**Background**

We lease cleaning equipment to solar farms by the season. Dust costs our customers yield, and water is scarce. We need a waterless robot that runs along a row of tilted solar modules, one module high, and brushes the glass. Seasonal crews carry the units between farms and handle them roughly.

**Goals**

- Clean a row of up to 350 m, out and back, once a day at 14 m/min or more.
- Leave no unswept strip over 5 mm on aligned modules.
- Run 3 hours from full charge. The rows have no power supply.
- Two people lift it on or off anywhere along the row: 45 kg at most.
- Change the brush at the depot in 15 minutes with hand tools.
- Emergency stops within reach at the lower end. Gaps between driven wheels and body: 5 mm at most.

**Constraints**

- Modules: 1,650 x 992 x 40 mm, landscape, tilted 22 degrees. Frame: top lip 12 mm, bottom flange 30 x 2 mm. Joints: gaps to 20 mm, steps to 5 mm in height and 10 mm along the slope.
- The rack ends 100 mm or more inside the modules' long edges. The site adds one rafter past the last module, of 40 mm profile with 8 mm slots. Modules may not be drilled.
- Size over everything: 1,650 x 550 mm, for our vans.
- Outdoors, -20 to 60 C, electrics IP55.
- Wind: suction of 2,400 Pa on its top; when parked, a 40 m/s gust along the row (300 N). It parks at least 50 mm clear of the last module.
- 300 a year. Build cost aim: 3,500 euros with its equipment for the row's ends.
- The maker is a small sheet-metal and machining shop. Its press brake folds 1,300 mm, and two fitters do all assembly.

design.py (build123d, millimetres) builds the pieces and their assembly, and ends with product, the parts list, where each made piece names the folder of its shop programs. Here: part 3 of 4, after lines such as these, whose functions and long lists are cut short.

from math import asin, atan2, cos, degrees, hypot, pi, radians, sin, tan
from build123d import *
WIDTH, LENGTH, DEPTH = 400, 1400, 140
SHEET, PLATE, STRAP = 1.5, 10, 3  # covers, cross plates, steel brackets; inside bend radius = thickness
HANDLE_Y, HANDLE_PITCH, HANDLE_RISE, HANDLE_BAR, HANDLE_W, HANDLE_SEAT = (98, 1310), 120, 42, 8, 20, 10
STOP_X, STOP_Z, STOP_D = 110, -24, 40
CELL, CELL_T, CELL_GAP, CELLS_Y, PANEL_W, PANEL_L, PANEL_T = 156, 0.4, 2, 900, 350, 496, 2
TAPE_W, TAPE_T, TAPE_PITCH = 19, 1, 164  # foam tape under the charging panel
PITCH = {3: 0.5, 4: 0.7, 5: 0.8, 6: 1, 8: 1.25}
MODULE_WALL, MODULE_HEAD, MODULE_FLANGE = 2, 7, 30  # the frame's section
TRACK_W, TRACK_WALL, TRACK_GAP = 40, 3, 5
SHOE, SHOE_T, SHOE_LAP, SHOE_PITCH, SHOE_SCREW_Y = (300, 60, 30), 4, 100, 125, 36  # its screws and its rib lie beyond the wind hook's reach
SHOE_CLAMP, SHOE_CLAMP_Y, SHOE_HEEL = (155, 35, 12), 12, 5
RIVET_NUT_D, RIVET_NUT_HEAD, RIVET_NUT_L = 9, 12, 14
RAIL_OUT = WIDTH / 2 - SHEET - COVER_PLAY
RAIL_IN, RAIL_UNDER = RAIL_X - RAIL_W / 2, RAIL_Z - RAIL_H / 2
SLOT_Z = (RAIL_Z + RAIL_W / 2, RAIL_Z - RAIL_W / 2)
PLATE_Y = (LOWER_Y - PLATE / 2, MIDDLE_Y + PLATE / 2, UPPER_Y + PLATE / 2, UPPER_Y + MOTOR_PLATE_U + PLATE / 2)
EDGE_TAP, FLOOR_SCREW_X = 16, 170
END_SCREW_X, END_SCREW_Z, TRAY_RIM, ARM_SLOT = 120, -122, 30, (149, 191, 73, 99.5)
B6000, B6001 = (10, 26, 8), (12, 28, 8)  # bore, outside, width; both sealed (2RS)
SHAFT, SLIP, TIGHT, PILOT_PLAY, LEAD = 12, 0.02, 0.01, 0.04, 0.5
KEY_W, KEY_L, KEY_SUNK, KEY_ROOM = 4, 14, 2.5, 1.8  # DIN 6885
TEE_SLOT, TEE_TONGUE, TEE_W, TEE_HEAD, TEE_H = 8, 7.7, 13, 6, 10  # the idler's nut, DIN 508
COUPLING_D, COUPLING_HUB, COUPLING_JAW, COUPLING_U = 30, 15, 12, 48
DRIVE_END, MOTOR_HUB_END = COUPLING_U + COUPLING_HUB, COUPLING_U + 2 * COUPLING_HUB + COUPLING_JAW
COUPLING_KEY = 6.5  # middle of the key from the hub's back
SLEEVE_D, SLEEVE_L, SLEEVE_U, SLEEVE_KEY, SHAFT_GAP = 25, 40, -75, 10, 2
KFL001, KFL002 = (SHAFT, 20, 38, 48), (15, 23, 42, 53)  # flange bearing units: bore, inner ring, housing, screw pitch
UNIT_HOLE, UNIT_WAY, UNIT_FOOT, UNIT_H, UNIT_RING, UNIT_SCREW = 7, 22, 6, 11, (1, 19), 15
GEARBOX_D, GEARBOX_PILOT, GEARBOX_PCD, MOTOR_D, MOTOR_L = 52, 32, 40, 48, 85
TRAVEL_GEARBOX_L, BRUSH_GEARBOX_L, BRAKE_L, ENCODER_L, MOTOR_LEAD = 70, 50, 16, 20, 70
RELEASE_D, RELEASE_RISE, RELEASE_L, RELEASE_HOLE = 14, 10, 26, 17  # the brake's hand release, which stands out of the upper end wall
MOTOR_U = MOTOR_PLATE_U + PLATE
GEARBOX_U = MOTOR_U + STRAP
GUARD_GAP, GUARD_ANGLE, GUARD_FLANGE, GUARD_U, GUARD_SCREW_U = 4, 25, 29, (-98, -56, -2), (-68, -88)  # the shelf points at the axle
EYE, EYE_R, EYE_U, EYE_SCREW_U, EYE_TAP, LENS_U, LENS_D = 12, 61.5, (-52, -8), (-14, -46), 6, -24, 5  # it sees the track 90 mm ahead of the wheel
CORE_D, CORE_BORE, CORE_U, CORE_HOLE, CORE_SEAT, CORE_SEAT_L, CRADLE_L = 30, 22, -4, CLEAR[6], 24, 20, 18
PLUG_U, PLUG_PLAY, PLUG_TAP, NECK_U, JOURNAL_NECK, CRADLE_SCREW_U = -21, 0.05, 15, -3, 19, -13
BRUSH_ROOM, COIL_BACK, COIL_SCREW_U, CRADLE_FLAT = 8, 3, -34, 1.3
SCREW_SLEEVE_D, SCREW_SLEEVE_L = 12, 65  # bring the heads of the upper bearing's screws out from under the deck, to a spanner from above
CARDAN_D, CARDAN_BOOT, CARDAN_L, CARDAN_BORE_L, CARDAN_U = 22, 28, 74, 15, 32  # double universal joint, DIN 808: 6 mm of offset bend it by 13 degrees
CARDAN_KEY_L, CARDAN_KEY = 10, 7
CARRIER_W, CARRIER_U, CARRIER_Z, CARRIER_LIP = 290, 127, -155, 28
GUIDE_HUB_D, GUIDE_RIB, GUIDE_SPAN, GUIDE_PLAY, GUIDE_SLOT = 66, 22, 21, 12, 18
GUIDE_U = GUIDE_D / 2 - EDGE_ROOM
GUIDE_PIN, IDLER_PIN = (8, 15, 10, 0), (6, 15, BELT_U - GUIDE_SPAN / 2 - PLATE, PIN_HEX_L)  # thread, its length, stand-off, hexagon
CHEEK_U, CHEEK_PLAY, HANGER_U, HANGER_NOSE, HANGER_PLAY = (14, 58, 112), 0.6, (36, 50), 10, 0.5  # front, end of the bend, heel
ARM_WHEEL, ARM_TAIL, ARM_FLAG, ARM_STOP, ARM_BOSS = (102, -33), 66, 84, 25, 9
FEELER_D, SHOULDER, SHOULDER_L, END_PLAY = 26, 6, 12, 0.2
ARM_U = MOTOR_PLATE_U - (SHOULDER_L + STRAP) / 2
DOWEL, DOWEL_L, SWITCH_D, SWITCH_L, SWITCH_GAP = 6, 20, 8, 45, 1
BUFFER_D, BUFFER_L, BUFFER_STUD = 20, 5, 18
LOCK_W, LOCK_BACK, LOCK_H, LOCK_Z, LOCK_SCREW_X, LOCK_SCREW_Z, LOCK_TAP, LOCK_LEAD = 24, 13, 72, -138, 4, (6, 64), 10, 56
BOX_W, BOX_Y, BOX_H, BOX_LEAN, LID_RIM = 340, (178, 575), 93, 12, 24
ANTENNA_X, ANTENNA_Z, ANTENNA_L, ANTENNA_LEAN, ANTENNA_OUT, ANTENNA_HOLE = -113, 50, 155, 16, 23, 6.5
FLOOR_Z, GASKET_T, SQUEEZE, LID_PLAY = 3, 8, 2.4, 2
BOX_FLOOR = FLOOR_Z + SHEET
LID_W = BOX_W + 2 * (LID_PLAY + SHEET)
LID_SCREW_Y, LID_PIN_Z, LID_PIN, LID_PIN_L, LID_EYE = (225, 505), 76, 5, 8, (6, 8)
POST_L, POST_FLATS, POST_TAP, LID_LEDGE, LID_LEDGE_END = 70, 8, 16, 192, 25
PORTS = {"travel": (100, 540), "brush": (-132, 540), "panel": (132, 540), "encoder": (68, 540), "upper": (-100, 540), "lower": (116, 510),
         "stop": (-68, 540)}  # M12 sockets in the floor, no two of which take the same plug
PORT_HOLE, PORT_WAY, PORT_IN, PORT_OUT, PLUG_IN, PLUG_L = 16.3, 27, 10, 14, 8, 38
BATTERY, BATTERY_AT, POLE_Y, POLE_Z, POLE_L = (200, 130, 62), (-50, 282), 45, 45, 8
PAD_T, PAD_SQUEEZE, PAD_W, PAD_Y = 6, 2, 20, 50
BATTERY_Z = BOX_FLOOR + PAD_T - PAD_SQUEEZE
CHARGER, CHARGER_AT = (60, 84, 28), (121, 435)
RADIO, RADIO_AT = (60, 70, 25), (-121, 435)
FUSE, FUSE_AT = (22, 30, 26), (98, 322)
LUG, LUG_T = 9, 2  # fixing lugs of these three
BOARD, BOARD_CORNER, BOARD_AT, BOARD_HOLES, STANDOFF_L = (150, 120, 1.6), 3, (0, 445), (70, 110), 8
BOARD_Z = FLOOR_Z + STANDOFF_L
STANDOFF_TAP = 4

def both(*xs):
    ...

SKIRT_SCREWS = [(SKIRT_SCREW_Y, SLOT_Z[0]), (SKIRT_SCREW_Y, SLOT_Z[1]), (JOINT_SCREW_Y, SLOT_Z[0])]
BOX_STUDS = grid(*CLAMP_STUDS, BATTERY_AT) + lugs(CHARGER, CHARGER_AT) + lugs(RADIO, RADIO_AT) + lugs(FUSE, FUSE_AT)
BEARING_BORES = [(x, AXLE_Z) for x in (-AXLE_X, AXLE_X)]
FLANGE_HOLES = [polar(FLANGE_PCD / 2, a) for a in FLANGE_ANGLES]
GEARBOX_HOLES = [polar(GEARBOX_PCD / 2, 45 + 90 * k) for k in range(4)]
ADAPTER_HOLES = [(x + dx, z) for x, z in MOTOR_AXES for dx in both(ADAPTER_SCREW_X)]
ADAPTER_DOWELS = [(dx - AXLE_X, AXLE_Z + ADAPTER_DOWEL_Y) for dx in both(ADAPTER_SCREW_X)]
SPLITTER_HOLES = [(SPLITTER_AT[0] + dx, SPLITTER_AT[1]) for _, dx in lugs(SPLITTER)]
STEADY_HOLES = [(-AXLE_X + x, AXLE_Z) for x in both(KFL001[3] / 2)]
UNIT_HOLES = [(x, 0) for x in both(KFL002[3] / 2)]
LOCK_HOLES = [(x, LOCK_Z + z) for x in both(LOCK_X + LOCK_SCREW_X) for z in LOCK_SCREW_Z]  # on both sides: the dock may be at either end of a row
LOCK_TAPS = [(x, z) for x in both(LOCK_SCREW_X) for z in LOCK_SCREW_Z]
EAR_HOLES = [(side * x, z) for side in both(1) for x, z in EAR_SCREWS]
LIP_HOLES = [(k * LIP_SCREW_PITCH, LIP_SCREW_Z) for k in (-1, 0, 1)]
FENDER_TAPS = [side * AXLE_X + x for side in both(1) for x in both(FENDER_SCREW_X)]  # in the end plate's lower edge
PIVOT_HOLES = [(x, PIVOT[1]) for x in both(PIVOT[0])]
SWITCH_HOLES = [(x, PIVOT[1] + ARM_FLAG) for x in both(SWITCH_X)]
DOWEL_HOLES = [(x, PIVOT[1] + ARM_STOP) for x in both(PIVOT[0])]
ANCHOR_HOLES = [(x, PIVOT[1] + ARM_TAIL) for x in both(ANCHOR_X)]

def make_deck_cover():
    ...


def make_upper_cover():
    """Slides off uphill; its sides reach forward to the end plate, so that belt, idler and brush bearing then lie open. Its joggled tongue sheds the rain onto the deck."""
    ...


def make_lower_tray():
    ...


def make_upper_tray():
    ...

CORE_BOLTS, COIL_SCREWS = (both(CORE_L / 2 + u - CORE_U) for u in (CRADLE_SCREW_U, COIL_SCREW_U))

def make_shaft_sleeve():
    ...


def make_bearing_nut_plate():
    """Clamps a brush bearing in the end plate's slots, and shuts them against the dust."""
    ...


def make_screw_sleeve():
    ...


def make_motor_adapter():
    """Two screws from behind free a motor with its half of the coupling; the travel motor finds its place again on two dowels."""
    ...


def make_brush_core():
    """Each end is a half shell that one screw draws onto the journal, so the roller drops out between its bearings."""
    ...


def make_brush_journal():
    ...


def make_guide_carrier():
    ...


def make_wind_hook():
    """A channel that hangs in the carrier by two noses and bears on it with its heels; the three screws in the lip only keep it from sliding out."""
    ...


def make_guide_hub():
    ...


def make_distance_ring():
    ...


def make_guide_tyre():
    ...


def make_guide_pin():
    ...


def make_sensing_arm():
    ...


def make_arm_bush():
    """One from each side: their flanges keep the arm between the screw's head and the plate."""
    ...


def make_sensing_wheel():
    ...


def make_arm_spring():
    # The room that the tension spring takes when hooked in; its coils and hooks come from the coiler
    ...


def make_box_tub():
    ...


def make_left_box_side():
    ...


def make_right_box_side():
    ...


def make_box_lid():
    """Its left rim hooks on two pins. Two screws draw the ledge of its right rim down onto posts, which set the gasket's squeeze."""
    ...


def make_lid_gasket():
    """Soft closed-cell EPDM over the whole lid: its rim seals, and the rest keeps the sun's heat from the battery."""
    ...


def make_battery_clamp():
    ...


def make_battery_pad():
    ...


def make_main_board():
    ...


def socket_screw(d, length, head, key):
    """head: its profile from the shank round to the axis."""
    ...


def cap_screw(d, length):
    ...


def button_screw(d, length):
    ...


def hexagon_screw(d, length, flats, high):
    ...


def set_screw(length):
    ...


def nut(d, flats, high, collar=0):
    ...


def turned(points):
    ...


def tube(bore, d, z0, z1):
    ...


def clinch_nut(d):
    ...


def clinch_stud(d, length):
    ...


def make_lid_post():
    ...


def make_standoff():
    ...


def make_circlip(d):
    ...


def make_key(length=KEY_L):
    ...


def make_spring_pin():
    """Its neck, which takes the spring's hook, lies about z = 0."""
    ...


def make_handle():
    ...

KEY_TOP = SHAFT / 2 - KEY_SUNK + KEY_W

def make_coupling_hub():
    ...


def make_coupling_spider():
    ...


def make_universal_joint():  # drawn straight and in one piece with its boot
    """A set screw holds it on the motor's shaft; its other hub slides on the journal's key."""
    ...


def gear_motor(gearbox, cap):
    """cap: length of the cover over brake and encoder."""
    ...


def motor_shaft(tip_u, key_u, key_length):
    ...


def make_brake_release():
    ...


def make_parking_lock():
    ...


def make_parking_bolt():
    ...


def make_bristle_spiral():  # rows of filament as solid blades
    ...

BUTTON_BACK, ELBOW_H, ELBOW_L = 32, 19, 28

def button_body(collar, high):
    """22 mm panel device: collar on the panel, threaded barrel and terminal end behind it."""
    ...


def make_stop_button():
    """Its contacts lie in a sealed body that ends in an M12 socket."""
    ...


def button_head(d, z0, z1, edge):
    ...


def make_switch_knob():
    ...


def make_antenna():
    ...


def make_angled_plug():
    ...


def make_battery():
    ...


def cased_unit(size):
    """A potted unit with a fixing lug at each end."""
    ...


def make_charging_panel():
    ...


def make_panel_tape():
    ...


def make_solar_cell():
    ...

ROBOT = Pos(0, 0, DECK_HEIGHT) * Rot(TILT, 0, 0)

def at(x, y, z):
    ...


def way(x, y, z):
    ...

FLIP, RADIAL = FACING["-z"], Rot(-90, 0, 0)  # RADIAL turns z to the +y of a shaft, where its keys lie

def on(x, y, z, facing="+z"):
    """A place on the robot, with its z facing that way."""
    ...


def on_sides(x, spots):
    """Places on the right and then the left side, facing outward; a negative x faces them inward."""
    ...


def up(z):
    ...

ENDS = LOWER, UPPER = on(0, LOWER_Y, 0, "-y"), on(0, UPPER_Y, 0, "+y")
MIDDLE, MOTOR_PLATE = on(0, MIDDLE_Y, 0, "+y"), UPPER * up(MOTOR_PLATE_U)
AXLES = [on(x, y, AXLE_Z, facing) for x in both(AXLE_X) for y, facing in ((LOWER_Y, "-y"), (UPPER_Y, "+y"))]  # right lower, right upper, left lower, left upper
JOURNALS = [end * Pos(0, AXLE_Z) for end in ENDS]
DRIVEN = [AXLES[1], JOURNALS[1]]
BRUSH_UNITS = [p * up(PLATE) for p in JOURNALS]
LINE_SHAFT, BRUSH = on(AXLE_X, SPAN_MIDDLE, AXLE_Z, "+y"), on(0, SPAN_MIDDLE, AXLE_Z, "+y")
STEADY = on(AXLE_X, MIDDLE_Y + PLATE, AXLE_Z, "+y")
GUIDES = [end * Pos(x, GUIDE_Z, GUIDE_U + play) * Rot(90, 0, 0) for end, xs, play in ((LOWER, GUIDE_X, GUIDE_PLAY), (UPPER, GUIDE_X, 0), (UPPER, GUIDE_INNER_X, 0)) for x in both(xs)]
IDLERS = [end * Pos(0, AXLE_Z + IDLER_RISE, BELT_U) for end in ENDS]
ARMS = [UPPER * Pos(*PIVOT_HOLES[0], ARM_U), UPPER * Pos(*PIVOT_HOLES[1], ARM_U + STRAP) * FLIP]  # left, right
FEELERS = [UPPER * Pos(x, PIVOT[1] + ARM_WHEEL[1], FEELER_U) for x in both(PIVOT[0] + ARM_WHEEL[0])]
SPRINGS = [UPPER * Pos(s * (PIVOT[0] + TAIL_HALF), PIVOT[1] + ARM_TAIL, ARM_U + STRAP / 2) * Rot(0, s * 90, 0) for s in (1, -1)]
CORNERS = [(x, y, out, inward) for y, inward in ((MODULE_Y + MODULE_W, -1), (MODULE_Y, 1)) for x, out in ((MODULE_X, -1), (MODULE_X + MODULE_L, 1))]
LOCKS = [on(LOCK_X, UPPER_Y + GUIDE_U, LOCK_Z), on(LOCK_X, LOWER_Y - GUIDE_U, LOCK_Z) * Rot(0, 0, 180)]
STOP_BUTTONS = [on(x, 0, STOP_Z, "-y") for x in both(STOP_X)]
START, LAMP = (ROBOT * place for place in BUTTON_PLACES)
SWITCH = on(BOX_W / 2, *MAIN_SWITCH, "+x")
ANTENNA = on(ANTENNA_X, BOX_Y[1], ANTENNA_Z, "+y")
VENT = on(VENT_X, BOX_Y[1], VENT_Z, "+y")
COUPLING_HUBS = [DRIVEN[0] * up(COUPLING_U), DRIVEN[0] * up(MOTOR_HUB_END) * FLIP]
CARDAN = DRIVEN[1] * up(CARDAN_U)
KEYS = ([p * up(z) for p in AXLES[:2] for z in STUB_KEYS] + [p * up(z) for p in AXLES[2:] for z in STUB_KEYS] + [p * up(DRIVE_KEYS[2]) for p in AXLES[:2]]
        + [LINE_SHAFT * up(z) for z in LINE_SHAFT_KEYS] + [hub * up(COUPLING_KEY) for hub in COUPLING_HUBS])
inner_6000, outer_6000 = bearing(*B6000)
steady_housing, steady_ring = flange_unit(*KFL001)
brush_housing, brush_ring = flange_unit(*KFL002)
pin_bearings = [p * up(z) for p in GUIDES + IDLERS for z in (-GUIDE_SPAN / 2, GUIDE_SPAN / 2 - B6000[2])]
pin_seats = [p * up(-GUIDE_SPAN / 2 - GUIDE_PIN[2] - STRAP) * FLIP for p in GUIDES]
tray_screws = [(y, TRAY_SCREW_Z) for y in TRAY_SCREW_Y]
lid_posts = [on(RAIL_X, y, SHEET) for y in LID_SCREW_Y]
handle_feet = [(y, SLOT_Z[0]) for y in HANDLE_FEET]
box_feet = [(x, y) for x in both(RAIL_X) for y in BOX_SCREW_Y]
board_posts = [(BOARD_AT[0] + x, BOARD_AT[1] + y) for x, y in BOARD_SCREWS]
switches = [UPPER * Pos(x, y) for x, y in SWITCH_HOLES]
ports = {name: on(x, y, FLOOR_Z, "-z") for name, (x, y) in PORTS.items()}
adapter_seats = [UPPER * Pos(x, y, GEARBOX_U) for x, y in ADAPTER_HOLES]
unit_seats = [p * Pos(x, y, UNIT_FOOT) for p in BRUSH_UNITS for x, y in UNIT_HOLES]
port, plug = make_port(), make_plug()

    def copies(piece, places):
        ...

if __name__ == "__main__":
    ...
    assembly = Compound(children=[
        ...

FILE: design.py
        *copies(make_shaft_sleeve(), [p * up(SLEEVE_U) for p in AXLES[:2]]),  # Shaft sleeve
        STEADY * steady_housing,  # Steady bearing housing-1
        STEADY * steady_ring,  # Steady bearing inner ring-1
        *copies(cap_screw(6, 14), [STEADY * Pos(x, 0, UNIT_FOOT) for x in both(KFL001[3] / 2)]),  # Steady screw
        *copies(set_screw(5), [p * Pos(0, KEY_TOP + 5, SLEEVE_U + z) * RADIAL for p in AXLES[:2] for z in both(SLEEVE_KEY)]
                + [STEADY * Pos(0, SHAFT / 2 + 5, UNIT_SCREW) * RADIAL] + [p * Pos(0, KFL002[0] / 2 + 5, UNIT_SCREW) * RADIAL for p in BRUSH_UNITS]),  # Sleeve set screw
        *copies(make_coupling_hub(), COUPLING_HUBS),  # Coupling hub
        DRIVEN[0] * up(DRIVE_END) * make_coupling_spider(),  # Coupling spider-1
        CARDAN * make_universal_joint(),  # Universal joint-1
        *copies(make_key(CARDAN_KEY_L), [CARDAN * up(z) for z in (CARDAN_KEY, CARDAN_L - CARDAN_KEY)]),  # Joint key
        *copies(set_screw(6), [p * Pos(0, KEY_TOP + 6) * RADIAL for p in KEYS[-2:] + [CARDAN * up(CARDAN_L - CARDAN_KEY)]]),  # Coupling set screw
        DRIVEN[0] * up(GEARBOX_U) * gear_motor(TRAVEL_GEARBOX_L, BRAKE_L + ENCODER_L),  # Travel motor-1
        DRIVEN[0] * up(GEARBOX_U) * motor_shaft(DRIVE_END + COUPLING_JAW, MOTOR_HUB_END - COUPLING_KEY, KEY_L),  # Travel motor shaft-1
        DRIVEN[0] * Pos(0, RELEASE_RISE, GEARBOX_U + TRAVEL_GEARBOX_L + MOTOR_L + BRAKE_L + ENCODER_L) * make_brake_release(),  # Brake release-1
        DRIVEN[1] * up(GEARBOX_U) * gear_motor(BRUSH_GEARBOX_L, 0),  # Brush motor-1
        DRIVEN[1] * up(GEARBOX_U) * motor_shaft(CARDAN_U + CARDAN_L - CARDAN_BORE_L, CARDAN_U + CARDAN_L - CARDAN_KEY, CARDAN_KEY_L),  # Brush motor shaft-1
        *copies(make_motor_adapter(), [p * up(MOTOR_U) for p in DRIVEN]),  # Motor adapter
        *copies(button_screw(5, 10), [p * Pos(x, y, MOTOR_U) * FLIP for p in DRIVEN for x, y in GEARBOX_HOLES]),  # Motor screw
        *copies(tube(6.4, 12, 0, 1.6), adapter_seats),  # Adapter washer
        *copies(cap_screw(6, 14), [p * up(1.6) for p in adapter_seats]),  # Adapter screw

        BRUSH * make_brush_core(),  # Brush core-1
        BRUSH * make_bristle_spiral(),  # Brush bristles-1
        *copies(cap_screw(4, 8), [BRUSH * Pos(0, CORE_D / 2 + COIL_BACK, z) * RADIAL for z in COIL_SCREWS]),  # Coil screw
        *copies(make_brush_journal(), JOURNALS),  # Brush journal
        *copies(brush_housing, BRUSH_UNITS),  # Brush bearing housing
        *copies(brush_ring, BRUSH_UNITS),  # Brush bearing inner ring
        *copies(make_bearing_nut_plate(), [p * FLIP for p in JOURNALS]),  # Bearing nut plate
        *copies(clinch_nut(6), [p * Pos(x, y, -STRAP) * FLIP for p in JOURNALS for x, y in UNIT_HOLES]),  # Bearing nut
        *copies(cap_screw(6, 25), unit_seats[:2]),  # Bearing screw
        *copies(make_screw_sleeve(), unit_seats[2:]),  # Screw sleeve
        *copies(hexagon_screw(6, SCREW_SLEEVE_L + 25, 10, 4), [p * up(SCREW_SLEEVE_L) for p in unit_seats[2:]]),  # Long bearing screw
        *copies(cap_screw(6, 14), [p * Pos(0, CRADLE_FLAT - CORE_D / 2, CRADLE_SCREW_U) * RADIAL * FLIP for p in JOURNALS]),  # Cradle screw

        *copies(make_guide_carrier(), ENDS),  # Guide carrier
        *copies(make_wind_hook(), ENDS),  # Wind hook
        *copies(button_screw(5, 10), [p * Pos(x, y, CARRIER_U) for p in ENDS for x, y in LIP_HOLES]),  # Hook screw
        *copies(clinch_nut(5), [p * Pos(x, y, CARRIER_U - 2 * STRAP) * FLIP for p in ENDS for x, y in LIP_HOLES]),  # Hook nut
        *copies(cap_screw(5, 16), [p * Pos(x, y) * FLIP for p in ENDS for x, y in EAR_HOLES]),  # Carrier screw
        *copies(clinch_nut(5), [p * Pos(x, y, PLATE + STRAP) for p in ENDS for x, y in EAR_HOLES]),  # Carrier nut
        *copies(make_guide_hub(), GUIDES),  # Guide hub
        *copies(make_guide_tyre(), GUIDES),  # Guide tyre
        *copies(make_guide_pin(), [p * up(-GUIDE_SPAN / 2 - GUIDE_PIN[2]) for p in GUIDES]),  # Guide pin
        *copies(outer_6000, pin_bearings),  # Pin bearing outer ring
        *copies(inner_6000, pin_bearings),  # Pin bearing inner ring
        *copies(make_distance_ring(), GUIDES + IDLERS),  # Distance ring
        *copies(make_circlip(B6000[0]), [p * up(GUIDE_SPAN / 2) for p in GUIDES + IDLERS]),  # Pin circlip
        *copies(tube(8.4, 16, 0, 1.6), pin_seats),  # Pin washer
        *copies(nut(8, 13, 6.8, 9.2), [p * up(1.6) for p in pin_seats]),  # Pin nut

        *copies(make_sensing_arm(), ARMS),  # Sensing arm
        *copies(make_arm_bush(), [UPPER * Pos(x, y, ARM_U) * side for x, y in PIVOT_HOLES for side in (up(STRAP), FLIP)]),  # Arm bush
        *copies(make_sensing_wheel(), FEELERS),  # Sensing wheel
        *copies(socket_screw(5, 6, [(SHOULDER / 2, 0), (SHOULDER / 2, SHOULDER_L), (5, SHOULDER_L), (5, SHOULDER_L + 4.5), (0, SHOULDER_L + 4.5)], 3),
                [MOTOR_PLATE * Pos(x, y) * FLIP for x, y in PIVOT_HOLES] + [p * up(SHOULDER_L / 2) * FLIP for p in FEELERS]),  # Shoulder screw
        *copies(nut(5, 8, 2.5), [p * up(SHOULDER_L / 2 + STRAP) for p in FEELERS]),  # Shoulder screw nut
        *copies(make_arm_spring(), SPRINGS),  # Arm spring
        *copies(turned([(0, 0), (0.4 * DOWEL, 0), (DOWEL / 2, 0.1 * DOWEL), (DOWEL / 2, DOWEL_L - 0.1 * DOWEL), (0.4 * DOWEL, DOWEL_L), (0, DOWEL_L)]),
                [MOTOR_PLATE * Pos(x, y, PLATE - DOWEL_L) for x, y in DOWEL_HOLES] + [MOTOR_PLATE * Pos(x, y) for x, y in ADAPTER_DOWELS]),  # Dowel

        *copies(make_spring_pin(), [UPPER * Pos(x, y, ARM_U + STRAP / 2) for x, y in ANCHOR_HOLES]),  # Spring pin
        *copies(button_head(SWITCH_D, 0, SWITCH_L, 0.5), [p * up(ARM_U + STRAP + SWITCH_GAP) for p in switches]),  # Limit switch
        *copies(nut(8, 13, 4), [p * up(MOTOR_U) for p in switches]),  # Switch nut
        *copies(make_parking_lock(), LOCKS),  # Parking lock
        *copies(make_parking_bolt(), LOCKS),  # Parking bolt
        *copies(cap_screw(5, 16), [p * Pos(x, y) * FLIP for p, holes in ((UPPER, LOCK_HOLES[2:]), (LOWER, LOCK_HOLES[:2])) for x, y in holes]),  # Lock screw

        ROBOT * make_deck_cover(),  # Deck cover-1
        ROBOT * make_upper_cover(),  # Upper cover-1
        ROBOT * make_lower_tray(),  # Lower tray-1
        ROBOT * make_upper_tray(),  # Upper tray-1
        *copies(clinch_nut(5), on_sides(SHEET - RAIL_OUT, tray_screws) + [on(x, LENGTH - 2 * SHEET, END_SCREW_Z, "-y") for x in both(END_SCREW_X)]),  # Tray nut
        *copies(button_screw(5, 8), on_sides(WIDTH / 2, tray_screws) + [on(x, LENGTH, END_SCREW_Z, "+y") for x in both(END_SCREW_X)]
                + [on(x, PLATE_Y[3], -DEPTH, "-z") for x in both(FLOOR_SCREW_X)]),  # Tray screw
        *copies(button_screw(6, 10), on_sides(WIDTH / 2, SKIRT_SCREWS) + [on(x, y, SHEET) for x, y in box_feet]),  # Cover screw
        *copies(make_handle(), [p * Rot(0, 0, 90) for p in on_sides(WIDTH / 2, [(y, SLOT_Z[0]) for y in HANDLE_Y])]),  # Handle
        *copies(cap_screw(6, 20), on_sides(WIDTH / 2 + HANDLE_SEAT, handle_feet)),  # Handle screw
        *copies(make_panel_tape(), [on(k * TAPE_PITCH, CELLS_Y, 0) for k in (-1, 0, 1)]),  # Panel tape
        on(0, CELLS_Y, TAPE_T) * make_charging_panel(),  # Charging panel-1
        *copies(make_solar_cell(), [on(x, CELLS_Y + k * (CELL + CELL_GAP), TAPE_T + PANEL_T) for x in both((CELL + CELL_GAP) / 2) for k in (-1, 0, 1)]),  # Solar cell
        *copies(make_stop_button(), STOP_BUTTONS),  # Stop button
        *copies(button_head(STOP_D, 12, 28, 4), STOP_BUTTONS),  # Stop button head
        *copies(make_angled_plug(), [p * up(-BUTTON_BACK) * Rot(0, 180, turn) for p, turn in zip(STOP_BUTTONS, (0, 180))]),  # Angled plug
        *copies(nut(22, 25, 4), [p * up(-SHEET) * FLIP for p in STOP_BUTTONS + [START, LAMP, SWITCH]]),  # Button nut

        ROBOT * make_box_tub(),  # Box tub-1
        ROBOT * make_right_box_side(),  # Right box side-1
        ROBOT * make_left_box_side(),  # Left box side-1
        ROBOT * make_box_lid(),  # Box lid-1
        on(0, 0, BOX_H - SHEET - GASKET_T) * make_lid_gasket(),  # Lid gasket-1
        *copies(clinch_stud(LID_PIN, LID_PIN_L), [on(SHEET - BOX_W / 2, y, LID_PIN_Z, "-x") for y in LID_SCREW_Y]),  # Lid pin
        *copies(clinch_stud(5, 10), [p * up(-SHEET) for p in lid_posts]),  # Post stud
        *copies(make_lid_post(), lid_posts),  # Lid post
        *copies(tube(5.3, 10, 0, 1), [p * up(POST_L + SHEET) for p in lid_posts]),  # Lid washer
        *copies(button_screw(5, 16), [p * up(POST_L + SHEET + 1) for p in lid_posts]),  # Lid screw
        START * button_body(29, 6),  # Start button-1
        START * button_head(24, 6, 15, 3),  # Start button head-1
        LAMP * button_body(29, 6),  # Fault lamp-1
        LAMP * button_head(24, 6, 15, 3),  # Fault lamp lens-1
        SWITCH * button_body(29, 6),  # Main switch-1
        SWITCH * make_switch_knob(),  # Main switch knob-1
        ANTENNA * Rot(0, 0, ANTENNA_LEAN) * make_antenna(),  # Antenna-1
        ANTENNA * up(-SHEET) * FLIP * nut(6.35, 8, 2),  # Antenna nut-1
        VENT * turned([(0, -10), (6, -10), (6, 0), (8.5, 0), (8.5, 7, 2), (0, 7)]),  # Breather vent-1
        VENT * up(-SHEET) * FLIP * nut(12, 17, 5),  # Vent nut-1
        ports["travel"] * port,  # Motor socket-1
        ports["brush"] * port,  # Brush socket-1
        ports["panel"] * port,  # Panel socket-1
        ports["encoder"] * port,  # Encoder socket-1
        ports["upper"] * port,  # Loom socket-1
        ports["lower"] * port,  # Signal socket-1
        ports["stop"] * port,  # Stop socket-1
        *copies(nut(16, 20, 5), [on(x, y, BOX_FLOOR) for x, y in PORTS.values()]),  # Socket nut
        ports["travel"] * up(PORT_OUT) * plug,  # Motor plug-1
        ports["brush"] * up(PORT_OUT) * plug,  # Brush plug-1
        ports["panel"] * up(PORT_OUT) * plug,  # Panel plug-1
        ports["encoder"] * up(PORT_OUT) * plug,  # Encoder plug-1
        ports["upper"] * up(PORT_OUT) * plug,  # Loom plug-1
        ports["lower"] * up(PORT_OUT) * plug,  # Signal plug-1
        ports["stop"] * up(PORT_OUT) * plug,  # Stop plug-1
        *copies(clinch_stud(4, 12), [on(x, y, FLOOR_Z) for x, y in BOX_STUDS]),  # Floor stud
        *copies(nut(4, 7, 3.2, 5), [on(x, y, BOX_FLOOR + (SHEET if k < 4 else LUG_T)) for k, (x, y) in enumerate(BOX_STUDS)]),  # Stud nut
        *copies(make_battery_pad(), [on(BATTERY_AT[0], BATTERY_AT[1] + y, BOX_FLOOR) for y in both(PAD_Y)]),  # Battery pad
        on(*BATTERY_AT, BATTERY_Z) * make_battery(),  # Battery-1
        on(*BATTERY_AT, BOX_FLOOR) * make_battery_clamp(),  # Battery clamp-1
        on(*CHARGER_AT, BOX_FLOOR) * cased_unit(CHARGER),  # Charge controller-1
        on(*RADIO_AT, BOX_FLOOR) * cased_unit(RADIO),  # Radio modem-1
        on(*FUSE_AT, BOX_FLOOR) * cased_unit(FUSE),  # Fuse holder-1
        *copies(make_standoff(), [on(x, y, FLOOR_Z) for x, y in board_posts]),  # Standoff
        on(*BOARD_AT, BOARD_Z) * make_main_board(),  # Main board-1
        *copies(button_screw(3, 5), [on(x, y, BOARD_Z + BOARD[2]) for x, y in board_posts]),  # Board screw
    ])

    # ------------------------------------------------------------ pieces
    def n(name, *numbers):
        return [f"{name}-{k}" for k in numbers or [1]]

    def run(name, first, last):
        return n(name, *range(first, last + 1))

    def made(name, material, finish, **more):
        return {name: {"folder": name.lower().replace(" ", "_"), "material": material, "finish": finish, **more}}

    def bought(name, what, material=None, finish=None, grams=None, **more):
        given = {"material": material, "finish": finish, "grams": grams, **more}
        return {name: {"bought": what, **{k: v for k, v in given.items() if v is not None}}}

    def thread(d, start, end, male=False, pitch=None):
        ends = [[0, 0, p] if isinstance(p, (int, float)) else list(p) for p in (start, end)]
        return {"male": male, "d": d, "pitch": pitch or PITCH[d], "from": ends[0], "to": ends[1]}

    def tapped(holes, d=5, pitch=None):
        return [thread(d, (x, y, PLATE), (x, y, 0), pitch=pitch) for x, y in holes]

    ALLOY, BAR, PROFILE, STAINLESS, STEEL = "aluminium 5052-H32", "aluminium 6061-T6", "aluminium 6063-T6", "stainless steel 303", "mild steel S235"
    WHITE, TAN, BLACK, BRIGHT, BARE = "#f4f3ee paint", "#b5a283 paint", "black plastic", "stainless steel", "aluminium"
    TABLE = "PV table: 60-cell module 1650 x 992 x 40 on a 22 degree rack of slotted profile 40 x 40"
    TRAVEL_MOTOR = "DC gear motor 24 V 40 W 3000 rpm, planetary gearbox 60:1, spring brake 24 V 0.3 N m with hand release, Hall encoder, EMC filter, IP65, with M12 L-coded power plug 16 A and M8 B-coded encoder plug"
    BRUSH_MOTOR = "DC gear motor 24 V 30 W 3000 rpm, planetary gearbox 10:1, EMC filter, IP65, with M12 S-coded power plug 12 A"
    COUPLING, STEADY_UNIT = "jaw coupling 30 x 42, bores 12 with keyway, 12 N m", "self-aligning flange bearing unit KFL001, stainless"
    BRUSH_UNIT = "self-aligning flange bearing unit KFL002, stainless"
    LOCK_UNIT = "solenoid bolt lock 24 V 10 W, spring-extended, bolt 10, stroke 15, side load 1000 N, with position switch, IP65, with M8 plug"
    PANEL = "semi-flexible solar panel 25 W 3.3 V, 6 cells, with junction box"
    STOP = "emergency stop button 22 mm, mushroom 40, normally closed, 24 V 3 A, sealed body with M12 socket, IP67 front and rear"
    START_UNIT, LAMP_UNIT, SWITCH_UNIT = "push button 22 mm, normally open, 24 V, IP65", "LED indicator lamp 22 mm, 24 V 20 mA, IP65", "rotary main switch 22 mm, 30 V DC 16 A, IP65"
    edge_taps = [thread(5, (s * RAIL_IN, z, PLATE / 2), (s * (RAIL_IN - EDGE_TAP), z, PLATE / 2)) for s in (1, -1) for z in SLOT_Z]
    barrel = [thread(22, 0, -14, True, 1)]
    gearbox_taps = [thread(5, (x, y, 0), (x, y, 10)) for x, y in GEARBOX_HOLES]

    def connector(name, kind, core):
        return {**bought(f"{name} socket", f"panel socket M12 {kind}, IP67, with leads {core} mm2", "stainless steel 303", BRIGHT, 20,
                         threads=[thread(16, 0, -PORT_IN, True, 1.5), thread(12, PORT_OUT, PORT_OUT - PLUG_IN - 1, pitch=1)]),
                **bought(f"{name} plug", f"plug M12 {kind}, IP67, moulded on its lead", "PA6", BLACK, 15, threads=[thread(12, 0, -PLUG_IN, True, 1)])}

    pieces = {
        **bought("Rack", TABLE, PROFILE, BARE, 17000),
        **bought("Module frame", TABLE, PROFILE, BARE, 2900),
        # Glass and cells are what the robot works on; the module's maker bonds them into the frame with the silicone seal
        **bought("Module glass", TABLE, "glass", WHITE, 14800, prop=True), **bought("Module cells", TABLE, "silicon", "#8286d2 paint", 700, prop=True),
        **bought("Module seal", TABLE, "silicone", "#f4f3ee rubber", 50),
        **made("Bay rail", PROFILE, BARE), **made("Dock rail", PROFILE, BARE), **made("Dock bar", PROFILE, BARE), **made("Keel", BAR, BARE), **made("Rail shoe", ALLOY, BARE),
        **made("Shoe clamp", BAR, BARE, threads=[thread(6, (x, SHOE_SCREW_Y, MODULE_WALL), (x, SHOE_SCREW_Y, SHOE_CLAMP[2])) for x in both(SHOE_PITCH / 2)]),
        **bought("Shoe screw", "ISO7380 M6x16 with thread lock", finish=BRIGHT), **bought("Dock screw", "ISO7380 M6x10 with thread lock", finish=BRIGHT),
        **bought("Rivet nut", "blind rivet nut M6, countersunk head, grip 1.5 to 4, stainless", "stainless steel 304", BRIGHT, 4, threads=[thread(6, TRACK_WALL + 1, RIVET_NUT_L)]),
        **made("Left end stop", STEEL, "grey paint"), **made("Right end stop", STEEL, "grey paint"), **made("Lower left stop", STEEL, "grey paint"), **made("Lower right stop", STEEL, "grey paint"),
        **bought("Buffer", "rubber buffer 20 x 5 with stud M6 x 18", "rubber EPDM", "black rubber", 10, threads=[thread(6, 0, -BUFFER_STUD, True)]),
        **bought("Buffer nut", "ISO7040 M6", finish=BRIGHT), **bought("End stop screw", "ISO7380 M6x16 with thread lock", finish=BRIGHT),
        **made("Side rail", PROFILE, BARE),
        **made("End plate", BAR, BARE, threads=edge_taps + tapped([(x + u, y + v) for x, y in BEARING_BORES for u, v in FLANGE_HOLES]) + tapped(SPLITTER_HOLES, 4)
               + [thread(4, (x, -DEPTH, PLATE / 2), (x, EDGE_TAP - DEPTH, PLATE / 2)) for x in FENDER_TAPS]),
        **made("Middle plate", BAR, BARE, threads=edge_taps + tapped(STEADY_HOLES, 6)),
        **made("Motor plate", BAR, BARE, threads=edge_taps + tapped(PIVOT_HOLES) + tapped(ADAPTER_HOLES, 6) + tapped(SWITCH_HOLES, 8, 1)
               + [thread(5, (x, SHEET - DEPTH, PLATE / 2), (x, SHEET - DEPTH + EDGE_TAP, PLATE / 2)) for x in both(FLOOR_SCREW_X)]),
        **bought("Frame screw", "ISO4762 M5x35 with thread lock", finish=BRIGHT),
        **bought("Slot nut", "T-slot nut M6 with spring ball, slot 8, stainless", "stainless steel 304", BRIGHT, 9, threads=[thread(6, -0.5, -7.5)]),
        **bought("Grommet", "rubber grommet 26 x 32 for 10 mm plate", "rubber EPDM", "black rubber", 6),
        **bought("Lead grommet", "split sealing grommet 32 for 10 mm plate, for one lead of 4 mm", "rubber EPDM", "black rubber", 13),
        **bought("Loom grommet", "split sealing grommet 32 for 10 mm plate, for one lead of 7 and two of 4 mm", "rubber EPDM", "black rubber", 12),
        **bought("Cable clip", "cable clip 18 mm for slot 8", "PA6", BLACK, 3),
        **bought("Lower splitter", "moulded distributor, 3 ways, with its cords, IP67", "PA6", BLACK, 45), **bought("Upper splitter", "moulded distributor, 5 ways, with its cords, IP67", "PA6", BLACK, 45),
        **bought("Splitter screw", "ISO4762 M4x10 with thread lock", finish=BRIGHT),
        **made("Right nip guard", ALLOY, "black paint"), **made("Left nip guard", ALLOY, "black paint"), **bought("Guard screw", "ISO7380 M6x10 with thread lock", finish=BRIGHT),
        **bought("Track sensor", "infrared time-of-flight sensor 12 x 12 x 44, on within 150 mm, for 100 klx of daylight, 24 V 20 mA NPN, IP67, with M8 plug", "zinc", "black paint", 20,
                 threads=[thread(3, (0, 0, u), (0, EYE_TAP, u)) for u in EYE_SCREW_U]),
        **bought("Sensor screw", "ISO7380 M3x6 with thread lock", finish=BRIGHT),
        **made("Tyre fender", ALLOY, "black paint"), **bought("Fender screw", "ISO7380 M4x10 with thread lock", finish=BRIGHT),
        **made("Axle housing", BAR, BARE),
        **bought("Housing screw", "ISO4762 M5x14 with thread lock", finish=BRIGHT), **bought("Steady screw", "ISO4762 M6x14 with thread lock", finish=BRIGHT),
        **bought("Axle bearing outer ring", "BEARING 6001"), **bought("Axle bearing inner ring", "BEARING 6001"),
        **made("Drive axle", STAINLESS, BRIGHT), **made("Stub axle", STAINLESS, BRIGHT), **made("Spacer", STAINLESS, BRIGHT),
        **bought("Key", "parallel key DIN 6885 A 4x4x14, stainless", "stainless steel 316", BRIGHT, 2),
        **made("Wheel hub", BAR, "black aluminium"), **made("Running tyre", "TPU", "black rubber"),
        **bought("Pulley", "timing pulley HTD 5M, 30 teeth, 15 wide, with flanges, bore 12 with keyway", BAR, BARE, 105),
        **bought("Plain pulley", "timing pulley HTD 5M, 30 teeth, 15 wide, without flanges, bore 12 with keyway", BAR, BARE, 90),
        **bought("Axle circlip", "circlip DIN 471 12x1, stainless", "stainless spring steel 301", BRIGHT, 0.5, flexible=True),
        **bought("Timing belt", "toothed belt HTD 700-5M-15", "rubber CR", "black rubber", 42),
        **bought("Idler pulley", "idler pulley HTD 5M, 24 teeth, 15 wide, bore 26", BAR, BARE, 30),
        **made("Idler pin", STAINLESS, BRIGHT, threads=[thread(IDLER_PIN[0], 0, -IDLER_PIN[1], True)]),
        **bought("Idler nut", "T-slot nut DIN 508 M6 x 8, stainless, with thread lock", "stainless steel 316", BRIGHT, 9, threads=[thread(6, TEE_H - TEE_HEAD, -TEE_HEAD)]),
        **made("Line shaft", STAINLESS, BRIGHT),
        **made("Shaft sleeve", STAINLESS, BRIGHT, threads=[thread(4, (0, SLEEVE_D / 2, z), (0, KEY_TOP, z)) for z in both(SLEEVE_KEY)]),
        **bought("Steady bearing housing", STEADY_UNIT, "stainless steel 304", BRIGHT, 70),
        **bought("Steady bearing inner ring", STEADY_UNIT, "stainless steel 420", BRIGHT, 25, threads=[thread(4, (0, KFL001[1] / 2, UNIT_SCREW), (0, SHAFT / 2, UNIT_SCREW))]),
        **bought("Sleeve set screw", "ISO4026 M4x5 with thread lock", finish=BRIGHT), **bought("Coupling set screw", "ISO4026 M4x6 with thread lock", finish=BRIGHT),
        **bought("Coupling hub", COUPLING, BAR, BARE, 30, threads=[thread(4, (0, COUPLING_D / 2, COUPLING_KEY), (0, KEY_TOP, COUPLING_KEY))]),
        **bought("Coupling spider", COUPLING, "TPU", "red plastic", 5),
        **bought("Universal joint", "double universal joint DIN 808, 22 x 74, bores 12 with keyway, with boot, 10 N m", "stainless steel 304", BRIGHT, 150,
                 threads=[thread(4, (0, CARDAN_D / 2, CARDAN_L - CARDAN_KEY), (0, KEY_TOP, CARDAN_L - CARDAN_KEY))]),
        **bought("Joint key", "parallel key DIN 6885 A 4x4x10, stainless", "stainless steel 316", BRIGHT, 1),
        **bought("Travel motor", TRAVEL_MOTOR, "steel", "dark grey paint", 1400, threads=gearbox_taps), **bought("Travel motor shaft", TRAVEL_MOTOR, STAINLESS, BRIGHT, 50),
        **bought("Brush motor", BRUSH_MOTOR, "steel", "dark grey paint", 1000, threads=gearbox_taps), **bought("Brush motor shaft", BRUSH_MOTOR, STAINLESS, BRIGHT, 50),
        **bought("Brake release", TRAVEL_MOTOR, "PA6", "red plastic", 5),
        **bought("Motor screw", "ISO7380 M5x10 with thread lock", finish=BRIGHT),
        **made("Motor adapter", ALLOY, BARE), **bought("Adapter washer", "ISO7089 M6", finish=BRIGHT), **bought("Adapter screw", "ISO4762 M6x14 with thread lock", finish=BRIGHT),
        **made("Brush core", BAR, BARE, threads=[thread(4, (0, CORE_D / 2, z), (0, CORE_BORE / 2, z)) for z in COIL_SCREWS]),
        **made("Brush journal", STAINLESS, BRIGHT, threads=[thread(6, (0, -CORE_SEAT / 2, CRADLE_SCREW_U), (0, PLUG_TAP - CORE_SEAT / 2, CRADLE_SCREW_U))]),
        **bought("Coil screw", "ISO4762 M4x8 with thread lock", finish=BRIGHT),
        **bought("Brush bristles", "spiral brush coil 110 x 30 x 964, nylon bristles 0.25", "nylon bristles", "#2f8fe8 plastic", 1100),
        **bought("Brush bearing housing", BRUSH_UNIT, "stainless steel 304", BRIGHT, 85),
        **bought("Brush bearing inner ring", BRUSH_UNIT, "stainless steel 420", BRIGHT, 30, threads=[thread(4, (0, KFL002[1] / 2, UNIT_SCREW), (0, KFL002[0] / 2, UNIT_SCREW))]),
        **made("Bearing nut plate", ALLOY, BARE), **bought("Bearing nut", "CLINCH M6", finish=BRIGHT), **bought("Bearing screw", "ISO4762 M6x25 with thread lock", finish=BRIGHT),
        **made("Screw sleeve", "stainless steel 304", BRIGHT), **bought("Long bearing screw", "ISO4017 M6x90 with thread lock", finish=BRIGHT),
        **bought("Cradle screw", "ISO4762 M6x14 with thread lock", finish=BRIGHT),
        **made("Guide carrier", STEEL, TAN), **made("Wind hook", STEEL, TAN),
        **bought("Hook screw", "ISO7380 M5x10 with thread lock", finish=BRIGHT), **bought("Hook nut", "CLINCH M5", finish=BRIGHT),
        **bought("Carrier screw", "ISO4762 M5x16 with thread lock", finish=BRIGHT), **bought("Carrier nut", "CLINCH M5", finish=BRIGHT),
        **made("Guide hub", BAR, BARE), **made("Distance ring", STAINLESS, BRIGHT), **made("Guide tyre", "TPU", "#d02630 plastic"),
        **made("Guide pin", STAINLESS, BRIGHT, threads=[thread(GUIDE_PIN[0], 0, -GUIDE_PIN[1], True)]),
        **bought("Pin bearing outer ring", "BEARING 6000"), **bought("Pin bearing inner ring", "BEARING 6000"),
        **bought("Pin circlip", "circlip DIN 471 10x1, stainless", "stainless spring steel 301", BRIGHT, 0.4, flexible=True),
        **bought("Pin washer", "ISO7089 M8", finish=BRIGHT), **bought("Pin nut", "ISO7040 M8", finish=BRIGHT),
        **made("Sensing arm", "stainless steel 304", BRIGHT, threads=[thread(5, (*ARM_WHEEL, 0), (*ARM_WHEEL, STRAP))]),
        **made("Arm bush", "acetal (POM)", BLACK), **made("Sensing wheel", "acetal (POM)", BLACK),
        **bought("Shoulder screw", "shoulder screw 6 x 12, thread M5 x 6, stainless, with thread lock", "stainless steel 303", BRIGHT, 5, threads=[thread(5, 0, -6, True)]),
        **bought("Shoulder screw nut", "ISO4035 M5 with thread lock", finish=BRIGHT),
        **made("Arm spring", "stainless steel 304", BRIGHT),
        **bought("Dowel", "ISO2338 6x20", finish=BRIGHT), **bought("Spring pin", "grooved pin with neck DIN 1469 C 4x16, stainless", STAINLESS, BRIGHT, 1.5),
        **bought("Limit switch", "inductive limit switch M8 x 45, flush mounting, 2 mm on all metals, 24 V NPN, IP67, with M8 plug", "stainless steel 303", BRIGHT, 20, threads=[thread(8, 0, SWITCH_L - 10, True, 1)]),
        **bought("Switch nut", "ISO4035 M8x1", finish=BRIGHT),
        **bought("Parking lock", LOCK_UNIT, "stainless steel 304", BRIGHT, 260, threads=[thread(5, (x, PLATE - GUIDE_U, z), (x, PLATE - GUIDE_U + LOCK_TAP, z)) for x, z in LOCK_TAPS]),
        **bought("Parking bolt", LOCK_UNIT, "stainless steel 430", BRIGHT, 35), **bought("Lock screw", "ISO4762 M5x16 with thread lock", finish=BRIGHT),
        **made("Deck cover", ALLOY, WHITE), **made("Upper cover", ALLOY, WHITE), **made("Lower tray", ALLOY, WHITE), **made("Upper tray", ALLOY, WHITE),
        **bought("Tray nut", "CLINCH M5", finish=BRIGHT), **bought("Tray screw", "ISO7380 M5x8 with thread lock", finish=BRIGHT), **bought("Cover screw", "ISO7380 M6x10 with thread lock", finish=BRIGHT),
        **bought("Handle", "bow handle 120 mm for M6, black", "PA6-GF30", BLACK, 60), **bought("Handle screw", "ISO4762 M6x20 with thread lock", finish=BRIGHT),
        **bought("Panel tape", "double-sided acrylic foam tape 19 x 1", "foam", "grey rubber", 7),
        **bought("Charging panel", PANEL, "PET", "#f4f3ee plastic", 480), **bought("Solar cell", PANEL, "silicon", "#4c4a62 paint", 15),
        **bought("Stop button", STOP, "PA6", "#33302a plastic", 35, threads=barrel + [thread(12, -BUTTON_BACK, PLUG_IN + 1 - BUTTON_BACK, pitch=1)]),
        **bought("Stop button head", STOP, "PC", "#f78a1e plastic", 15),
        **bought("Angled plug", "angled plug M12 A-coded, 4 poles, 4 A, IP67, moulded on its lead", "PA6", BLACK, 15, threads=[thread(12, 0, -PLUG_IN, True, 1)]),
        **bought("Button nut", "panel nut M22 x 1", "stainless steel 304", BRIGHT, 5, threads=[thread(22, 0, 4, pitch=1)]),
        **made("Box tub", ALLOY, WHITE), **made("Right box side", ALLOY, WHITE), **made("Left box side", ALLOY, WHITE), **made("Box lid", ALLOY, WHITE),
        **made("Lid gasket", "foam", "black rubber"),
        **bought("Lid pin", "self-clinching pilot pin 5 x 8, stainless", STAINLESS, WHITE, 1), **bought("Post stud", "STUD M5x10", finish=BRIGHT),
        **bought("Lid post", "hexagon spacer M5 x 70, tapped at both ends, stainless, with thread lock", STAINLESS, BRIGHT, 27, threads=[thread(5, 0, POST_TAP), thread(5, POST_L, POST_L - POST_TAP)]),
        **bought("Lid washer", "ISO7089 M5", finish=BRIGHT), **bought("Lid screw", "ISO7380 M5x16 with thread lock", finish=BRIGHT),
        **bought("Start button", START_UNIT, "PA6", "#33302a plastic", 25, threads=barrel), **bought("Start button head", START_UNIT, "PC", "#35c878 plastic", 5),
        **bought("Fault lamp", LAMP_UNIT, "PA6", "#33302a plastic", 20, threads=barrel), **bought("Fault lamp lens", LAMP_UNIT, "PC", "#d2b04a plastic", 5),
        **bought("Main switch", SWITCH_UNIT, "PA6", BLACK, 35, threads=barrel), **bought("Main switch knob", SWITCH_UNIT, "PA6", BLACK, 5),
        **bought("Antenna", "whip antenna 470 MHz with elbow and SMA bulkhead", "TPU", BLACK, 25, threads=[thread(6.35, 0, -10, True, 0.706)]),
        **bought("Antenna nut", "SMA nut 1/4-36", "stainless steel 304", BRIGHT, 0.4, threads=[thread(6.35, 0, 2, pitch=0.706)]),
        **bought("Breather vent", "breather vent M12 x 1.5 with membrane, IP67", "PA6", BLACK, 3, threads=[thread(12, 0, -10, True, 1.5)]),
        **bought("Vent nut", "gland lock nut M12 x 1.5", "PA6", BLACK, 1, threads=[thread(12, 0, 5, pitch=1.5)]),
        **connector("Motor", "L-coded, 4 poles, 16 A", 0.75), **connector("Brush", "S-coded, 3 poles, 12 A", 0.75), **connector("Panel", "T-coded, 4 poles, 12 A", 1.5),
        **connector("Encoder", "B-coded, 5 poles, 4 A", 0.25), **connector("Stop", "D-coded, 4 poles, 4 A", 0.25),
        **connector("Signal", "A-coded, 8 poles, 2 A", 0.25), **connector("Loom", "A-coded, 12 poles, 1.5 A", 0.25),
        **bought("Socket nut", "lock nut M16 x 1.5", "stainless steel 303", BRIGHT, 5, threads=[thread(16, 0, 5, pitch=1.5)]),
        **bought("Floor stud", "STUD M4x12", finish=BRIGHT), **bought("Stud nut", "ISO10511 M4", finish=BRIGHT),
        **made("Battery pad", "foam", "black rubber"), **made("Battery clamp", ALLOY, BARE),
        **bought("Battery", "LiFePO4 battery 25.6 V 10 Ah of wide-range cells (charge 0 to 60 C, discharge -20 to 70 C) with protection board (BMS) and thermistor, "
                 "self-heating by a 20 W film with thermostat and thermal fuse", "PVC", "#2a62b8 plastic", 2450),
        **bought("Charge controller", "MPPT boost charge controller, 2 to 20 V in, 28.8 V 1 A out, potted", "PA6", "dark grey plastic", 180),
        **bought("Radio modem", "LoRa radio modem 470 MHz, 5 V 0.6 W, serial, with antenna socket", BAR, "black paint", 110),
        **bought("Fuse holder", "blade fuse holder with fuse 32 V 10 A", "PA6", BLACK, 25),
        **bought("Standoff", "blind self-clinching standoff M3 x 8, stainless", STAINLESS, BRIGHT, 0.7, threads=[thread(3, STANDOFF_L, STANDOFF_L - STANDOFF_TAP)]),
        **bought("Board screw", "ISO7380 M3x5 with thread lock", finish=BRIGHT),
        **made("Main board", "FR4", "green"),
    }

    # ------------------------------------------------------------ order of assembly
    def put(names, side=(0, 0, 1), travel=30, **more):
        return {"put": names, "from": way(*side), "travel": travel, **more}

    def first(names):
        return {"put": names}

    def group(name, *steps):
        return {"group": name, "steps": list(steps)}

    def rings(name, k):
        return n(f"{name} bearing outer ring", k) + n(f"{name} bearing inner ring", k)

    def back(side):
        return tuple(-v for v in side)

    RIGHT, LEFT, UPHILL, DOWNHILL, ABOVE, BELOW = (1, 0, 0), (-1, 0, 0), (0, 1, 0), (0, -1, 0), (0, 0, 1), (0, 0, -1)
    OUT = {1: DOWNHILL, 2: UPHILL}  # outward at the lower and the upper end
    LEAN = (0, -cos(radians(BOX_LEAN)), -sin(radians(BOX_LEAN)))
    CORDS = ("Motor", "Brush", "Encoder", "Stop", "Signal", "Loom")

    def axle_copy(k):
        return n("Drive axle", k) if k < 3 else n("Stub axle", k - 2)

    def overmoulded(name, k):
        return {"put": n(name, k), "in_place": "poured"}

    def axle_steps(k, out):
        return [
            group(f"axle {k}", first(n("Axle housing", k)), put(rings("Axle", 2 * k - 1), back(out), 15), put(axle_copy(k), out, 100), put(rings("Axle", 2 * k), out, 60)),
            group(f"wheel {k}", first(n("Wheel hub", k)), overmoulded("Running tyre", k)),
            put([f"@axle {k}"], out, 100), put(run("Housing screw", 3 * k - 2, 3 * k), out),
            put(n("Spacer", 2 * k - 1), back(out), 65), put(n("Spacer", 2 * k), out, 55), put(n("Key", 2 * k - 1, 2 * k), ABOVE, 6),
            put([f"@wheel {k}"], back(out), 80), put(n("Axle circlip", 2 * k - 1), back(out), 45)]

    def pin_wheel(name, k, wheel, pin, tip):
        """A guide wheel or idler with its bearings, on its pin."""
        return [group(f"{name} roller", *wheel, put(rings("Pin", 2 * k - 1), back(tip), 15), put(n("Distance ring", k), tip, 20), put(rings("Pin", 2 * k), tip, 15)),
                group(name, first(pin), put([f"@{name} roller"], tip), put(n("Pin circlip", k), tip, 10))]

    def end_group(e, grommet, splitter):
        return group(f"end {e}", first(n("End plate", e)), put(n(grommet, 1, 2), OUT[e], 20), put(n(splitter), back(OUT[e])), put(n("Splitter screw", 2 * e - 1, 2 * e), back(OUT[e]), 40),
                     *axle_steps(e, OUT[e]), *axle_steps(e + 2, OUT[e]), put(n("Key", 8 + e), ABOVE, 6), put(n("Plain pulley", e), OUT[e], 55), put(n("Axle circlip", 2 * e + 4), OUT[e], 25),
                     put(n("Tyre fender", 2 * e - 1, 2 * e), BELOW), put(run("Fender screw", 4 * e - 3, 4 * e), BELOW))

    def lock_steps(k, out):
        return [put(n("Parking lock", k) + n("Parking bolt", k), out, 80), put(n("Lock screw", 2 * k - 1, 2 * k), back(out), 20)]

    def guard_steps(k, guard, side):
        under = (side[0] * sin(radians(GUARD_ANGLE)), 0, -cos(radians(GUARD_ANGLE)))
        return [group(f"guard {k}", first(guard), {"put": n("Track sensor", k), "path": [way(*(-1.1 * v for v in under)), way(*(-30 * v for v in side))]},
                      put(n("Sensor screw", 2 * k - 1, 2 * k), under, 10)),
                put([f"@guard {k}"], side, 40), put(n("Guard screw", 2 * k - 1, 2 * k), BELOW)]

    def journal_steps(e, *screws):
        return [group(f"nut plate {e}", first(n("Bearing nut plate", e)), put(n("Bearing nut", 2 * e - 1, 2 * e), back(OUT[e]), 10)),
                put(n("Brush bearing housing", e) + n("Brush bearing inner ring", e), OUT[e]), put([f"@nut plate {e}"], back(OUT[e])), *[put(n(name, 1, 2), OUT[e], 95) for name in screws],
                put(n("Brush journal", e), back(OUT[e]), 80), put(n("Sleeve set screw", 5 + e), ABOVE, 8)]

    def belt_steps(e):
        """The belt is laid between the flanges of the driving pulley and goes on with it, sliding along the teeth of the plain one; the idler then takes up its slack.
        In service the upper belt leaves through the gaps that open when both motors are drawn back."""
        return [group(f"belt {e}", first(n("Pulley", e)), {"put": n("Timing belt", e), "path": [way(100, 0, -13), way(0, 40 * OUT[e][1], 0)]}),
                put([f"@belt {e}"], OUT[e], 70), put(n("Axle circlip", 2 * e), OUT[e], 25),
                *pin_wheel(f"idler {e}", len(GUIDES) + e, [first(n("Idler pulley", e))], n("Idler pin", e), OUT[e]), put(n("Idler nut", e), back(OUT[e]), 10), put([f"@idler {e}"], OUT[e], 40)]

    def motor_steps(k, motor, key, hub):
        return [group(f"motor {k}", first(n("Motor adapter", k)), put(motor, UPHILL, 50), put(run("Motor screw", 4 * k - 3, 4 * k), DOWNHILL),
                      put(key, ABOVE, 6), put(hub, DOWNHILL), put(n("Coupling set screw", k + 1), ABOVE, 12)),
                put([f"@motor {k}"], UPHILL, 90), put(n("Adapter washer", 2 * k - 1, 2 * k), UPHILL), put(n("Adapter screw", 2 * k - 1, 2 * k), UPHILL)]

    def carrier_steps(e):
        steps = []
        for k in {1: (1, 2), 2: (3, 4, 5, 6)}[e]:
            wheel = [first(n("Guide hub", k)), overmoulded("Guide tyre", k)]
            steps += [*pin_wheel(f"guide {k}", k, wheel, n("Guide pin", k), BELOW), put([f"@guide {k}"], BELOW), put(n("Pin washer", k)), put(n("Pin nut", k))]
        return [group(f"carrier {e}", first(n("Guide carrier", e)), put(run("Carrier nut", 6 * e - 5, 6 * e), OUT[e], 10), *steps),
                put([f"@carrier {e}"], BELOW, 60), put(run("Carrier screw", 6 * e - 5, 6 * e), back(OUT[e]), 100)]  # from beyond the tyre fenders

    def hook_steps(e):
        """Up through the carrier's slots, then outward against its lip: it goes on and comes off with the robot on the row."""
        return [group(f"hook {e}", first(n("Wind hook", e)), put(run("Hook nut", 3 * e - 2, 3 * e), back(OUT[e]), 5)),
                {"put": [f"@hook {e}"], "path": [way(0, -HANGER_NOSE * OUT[e][1], 0), way(0, 0, -90)]}, put(run("Hook screw", 3 * e - 2, 3 * e), OUT[e])]

    def arm_steps(k):
        return [group(f"arm {k}", first(n("Sensing arm", k)), put(n("Arm bush", 2 * k - 1), UPHILL, 15), put(n("Arm bush", 2 * k), DOWNHILL, 15),
                      put(n("Sensing wheel", k), DOWNHILL, 15), put(n("Shoulder screw", 2 + k), DOWNHILL), put(n("Shoulder screw nut", k), UPHILL, 10)),
                put([f"@arm {k}"], DOWNHILL), put(n("Shoulder screw", k), DOWNHILL), put(n("Arm spring", k), DOWNHILL)]

    def frame_screws(plate):
        return [put(n("Frame screw", 2 * plate - 1, 2 * plate), RIGHT, 50), put(n("Frame screw", 2 * plate + 7, 2 * plate + 8), LEFT, 50)]

    def panel_device(body, head, nut_number, out):
        return [put(body + head, out, 45), put(n("Button nut", nut_number), back(out), 35)]

    robot = group(
        "robot",
        group("right rail", first(n("Side rail", 1)), put(run("Slot nut", 1, 7) + n("Slot nut", 15, 16, 19, 20, 25, 26) + run("Cable clip", 1, 4), DOWNHILL, LENGTH)),
        group("left rail", first(n("Side rail", 2)), put(run("Slot nut", 8, 14) + n("Slot nut", 17, 18, 21, 22, 23, 24) + run("Cable clip", 5, 8), DOWNHILL, LENGTH)),
        group("middle", first(n("Middle plate")), put(n("Grommet", 1, 2), UPHILL, 20), put(n("Steady bearing housing") + n("Steady bearing inner ring"), UPHILL),
              put(n("Steady screw", 1, 2), UPHILL), put(n("Line shaft"), UPHILL, 500), put(n("Sleeve set screw", 5), ABOVE, 8), put(n("Key", 11, 12), ABOVE, 6),
              put(n("Shaft sleeve", 1), DOWNHILL), put(n("Shaft sleeve", 2), UPHILL)),
        first(["@middle"]), put(["@right rail"], RIGHT), put(["@left rail"], LEFT), *frame_screws(2),
        end_group(1, "Lead grommet", "Lower splitter"), put(["@end 1"], DOWNHILL, 160), *frame_screws(1),
        end_group(2, "Loom grommet", "Upper splitter"), put(["@end 2"], UPHILL, 400), *frame_screws(3), put(run("Sleeve set screw", 1, 4), ABOVE, 10),
        *lock_steps(1, UPHILL), *lock_steps(2, DOWNHILL),
        *guard_steps(1, n("Right nip guard", 1), RIGHT), *guard_steps(2, n("Right nip guard", 2), LEFT), *guard_steps(3, n("Left nip guard", 1), LEFT), *guard_steps(4, n("Left nip guard", 2), RIGHT),
        *journal_steps(1, "Bearing screw"), *journal_steps(2, "Screw sleeve", "Long bearing screw"), *belt_steps(1), *belt_steps(2),
        # The coil comes wound, and is twisted onto the core from one end
        group("roller", first(n("Brush core")), {"put": n("Brush bristles"), "in_place": "wound"}, put(n("Coil screw", 1, 2), ABOVE, 50)),
        put(["@roller"], BELOW, 120), put(n("Cradle screw", 1, 2), BELOW),
        {"put": n("Joint key"), "path": [way(0, 0, 6), way(0, 70, 0)]},
        put(n("Key", 13), ABOVE, 6), put(n("Coupling hub"), UPHILL), put(n("Coupling set screw"), ABOVE, 12), put(n("Coupling spider"), UPHILL),
        group("motor wall", first(n("Motor plate")), put(n("Grommet", 3, 4), UPHILL, 20), put(n("Dowel", 1, 2) + n("Spring pin", 1, 2), DOWNHILL), put(n("Dowel", 3, 4), UPHILL),
              *arm_steps(1), *arm_steps(2), put(n("Limit switch", 1, 2), UPHILL), put(n("Switch nut", 1, 2), UPHILL, 40)),
        put(["@motor wall"], UPHILL, 250), *frame_screws(4),
        *motor_steps(1, n("Travel motor") + n("Travel motor shaft") + n("Brake release"), n("Key", 14), n("Coupling hub", 2)),
        *motor_steps(2, n("Brush motor") + n("Brush motor shaft"), n("Joint key", 2), n("Universal joint")),
        group("upper tray", first(n("Upper tray")), put(n("Tray nut", 5, 6), DOWNHILL, 10)), put(["@upper tray"], BELOW, 60), put(n("Tray screw", 7, 8), BELOW),
        group("deck", first(n("Deck cover")), put(run("Panel tape", 1, 3)), put(n("Charging panel") + run("Solar cell", 1, 6)),
              *panel_device(n("Stop button", 1), n("Stop button head", 1), 1, DOWNHILL), *panel_device(n("Stop button", 2), n("Stop button head", 2), 2, DOWNHILL),
              put(n("Angled plug", 1, 2), UPHILL, 15)),
        put(["@deck"], ABOVE, 160), put(run("Cover screw", 1, 3), RIGHT), put(run("Cover screw", 4, 6), LEFT),
        *carrier_steps(1), *carrier_steps(2),

        group("lower tray", first(n("Lower tray")), put(n("Tray nut", 1, 2), LEFT, 10), put(n("Tray nut", 3, 4), RIGHT, 10)),
        put(["@lower tray"], DOWNHILL, 130), put(n("Tray screw", 1, 2), RIGHT), put(n("Tray screw", 3, 4), LEFT),
        put(n("Upper cover"), UPHILL, 340), put(n("Tray screw", 5, 6), UPHILL), *hook_steps(1), *hook_steps(2),
        put(n("Handle", 1, 2), RIGHT), put(n("Handle", 3, 4), LEFT), put(run("Handle screw", 1, 4), RIGHT, 60), put(run("Handle screw", 5, 8), LEFT, 60),
        group("right side", first(n("Right box side")), put(n("Post stud", 1, 2), BELOW)), group("left side", first(n("Left box side")), put(n("Lid pin", 1, 2), RIGHT)),
        group("control box", first(n("Box tub")), put(run("Floor stud", 1, 10) + run("Standoff", 1, 6), BELOW, 20), put(["@right side"], RIGHT), put(["@left side"], LEFT),
              put([f"{name} socket-1" for name in ("Panel", *CORDS)], BELOW), put(run("Socket nut", 1, len(PORTS))), put(n("Lid post", 1, 2), ABOVE, 90),
              put(n("Antenna"), UPHILL), put(n("Antenna nut"), DOWNHILL), put(n("Breather vent"), UPHILL), put(n("Vent nut"), DOWNHILL),
              *panel_device(n("Start button"), n("Start button head"), 3, LEAN), *panel_device(n("Fault lamp"), n("Fault lamp lens"), 4, LEAN),
              *panel_device(n("Main switch"), n("Main switch knob"), 5, RIGHT),
              put(n("Main board") + n("Charge controller") + n("Radio modem") + n("Fuse holder"), ABOVE, 100), put(run("Board screw", 1, 6)), put(run("Stud nut", 5, 10))),
        put(["@control box"], ABOVE, 40), put(run("Cover screw", 7, 10)),
        {"put": n("Panel plug"), "path": [way(0, 0, -40), way(-25, 0, 0), way(0, 0, -200)]}, put([f"{name} plug-1" for name in CORDS], BELOW, 240),
        put(n("Battery pad", 1, 2), ABOVE, 100), put(n("Battery"), ABOVE, 100), put(n("Battery clamp"), ABOVE, 100), put(run("Stud nut", 1, 4)),
        group("lid", first(n("Box lid")), put(n("Lid gasket"), BELOW)),
        {"put": ["@lid"], "turn": {"at": at(SHEET - LID_W / 2, 0, LID_PIN_Z - LID_PIN / 2), "axis": way(*DOWNHILL), "angle": 12}, "path": [way(-LID_PIN_L, 0, 0), way(0, 0, 60)]},
        put(n("Lid washer", 1, 2)), put(n("Lid screw", 1, 2)))

    def rail_group(k, rail, *more):
        """Welded up in the shop; k counts the corners of the row."""
        return group(f"rail {k}", first(rail), put(n("Rail shoe", k), BELOW), *more, put(n("Rivet nut", 2 * k - 1, 2 * k), BELOW))

    def clamp_steps(k):
        return [{"put": n("Shoe clamp", k), "path": [way(0, SHOE[1] * CORNERS[k - 1][3], 0), way(0, 0, -60)]}, put(n("Shoe screw", 2 * k - 1, 2 * k), BELOW)]

    def stop_steps(k, stop, out):
        return [group(f"stop {k}", first(n(stop)), put(n("Buffer", k), back(out), 22), put(n("Buffer nut", k), out, 20)),
                put([f"@stop {k}"], BELOW, 60), put(n("End stop screw", 2 * k - 1, 2 * k), BELOW)]

    module = n("Module frame") + n("Module seal") + n("Module glass") + n("Module cells")
    rails = [c for k in (1, 2) for c in n("Bay rail", k) + n("Dock rail", k)]
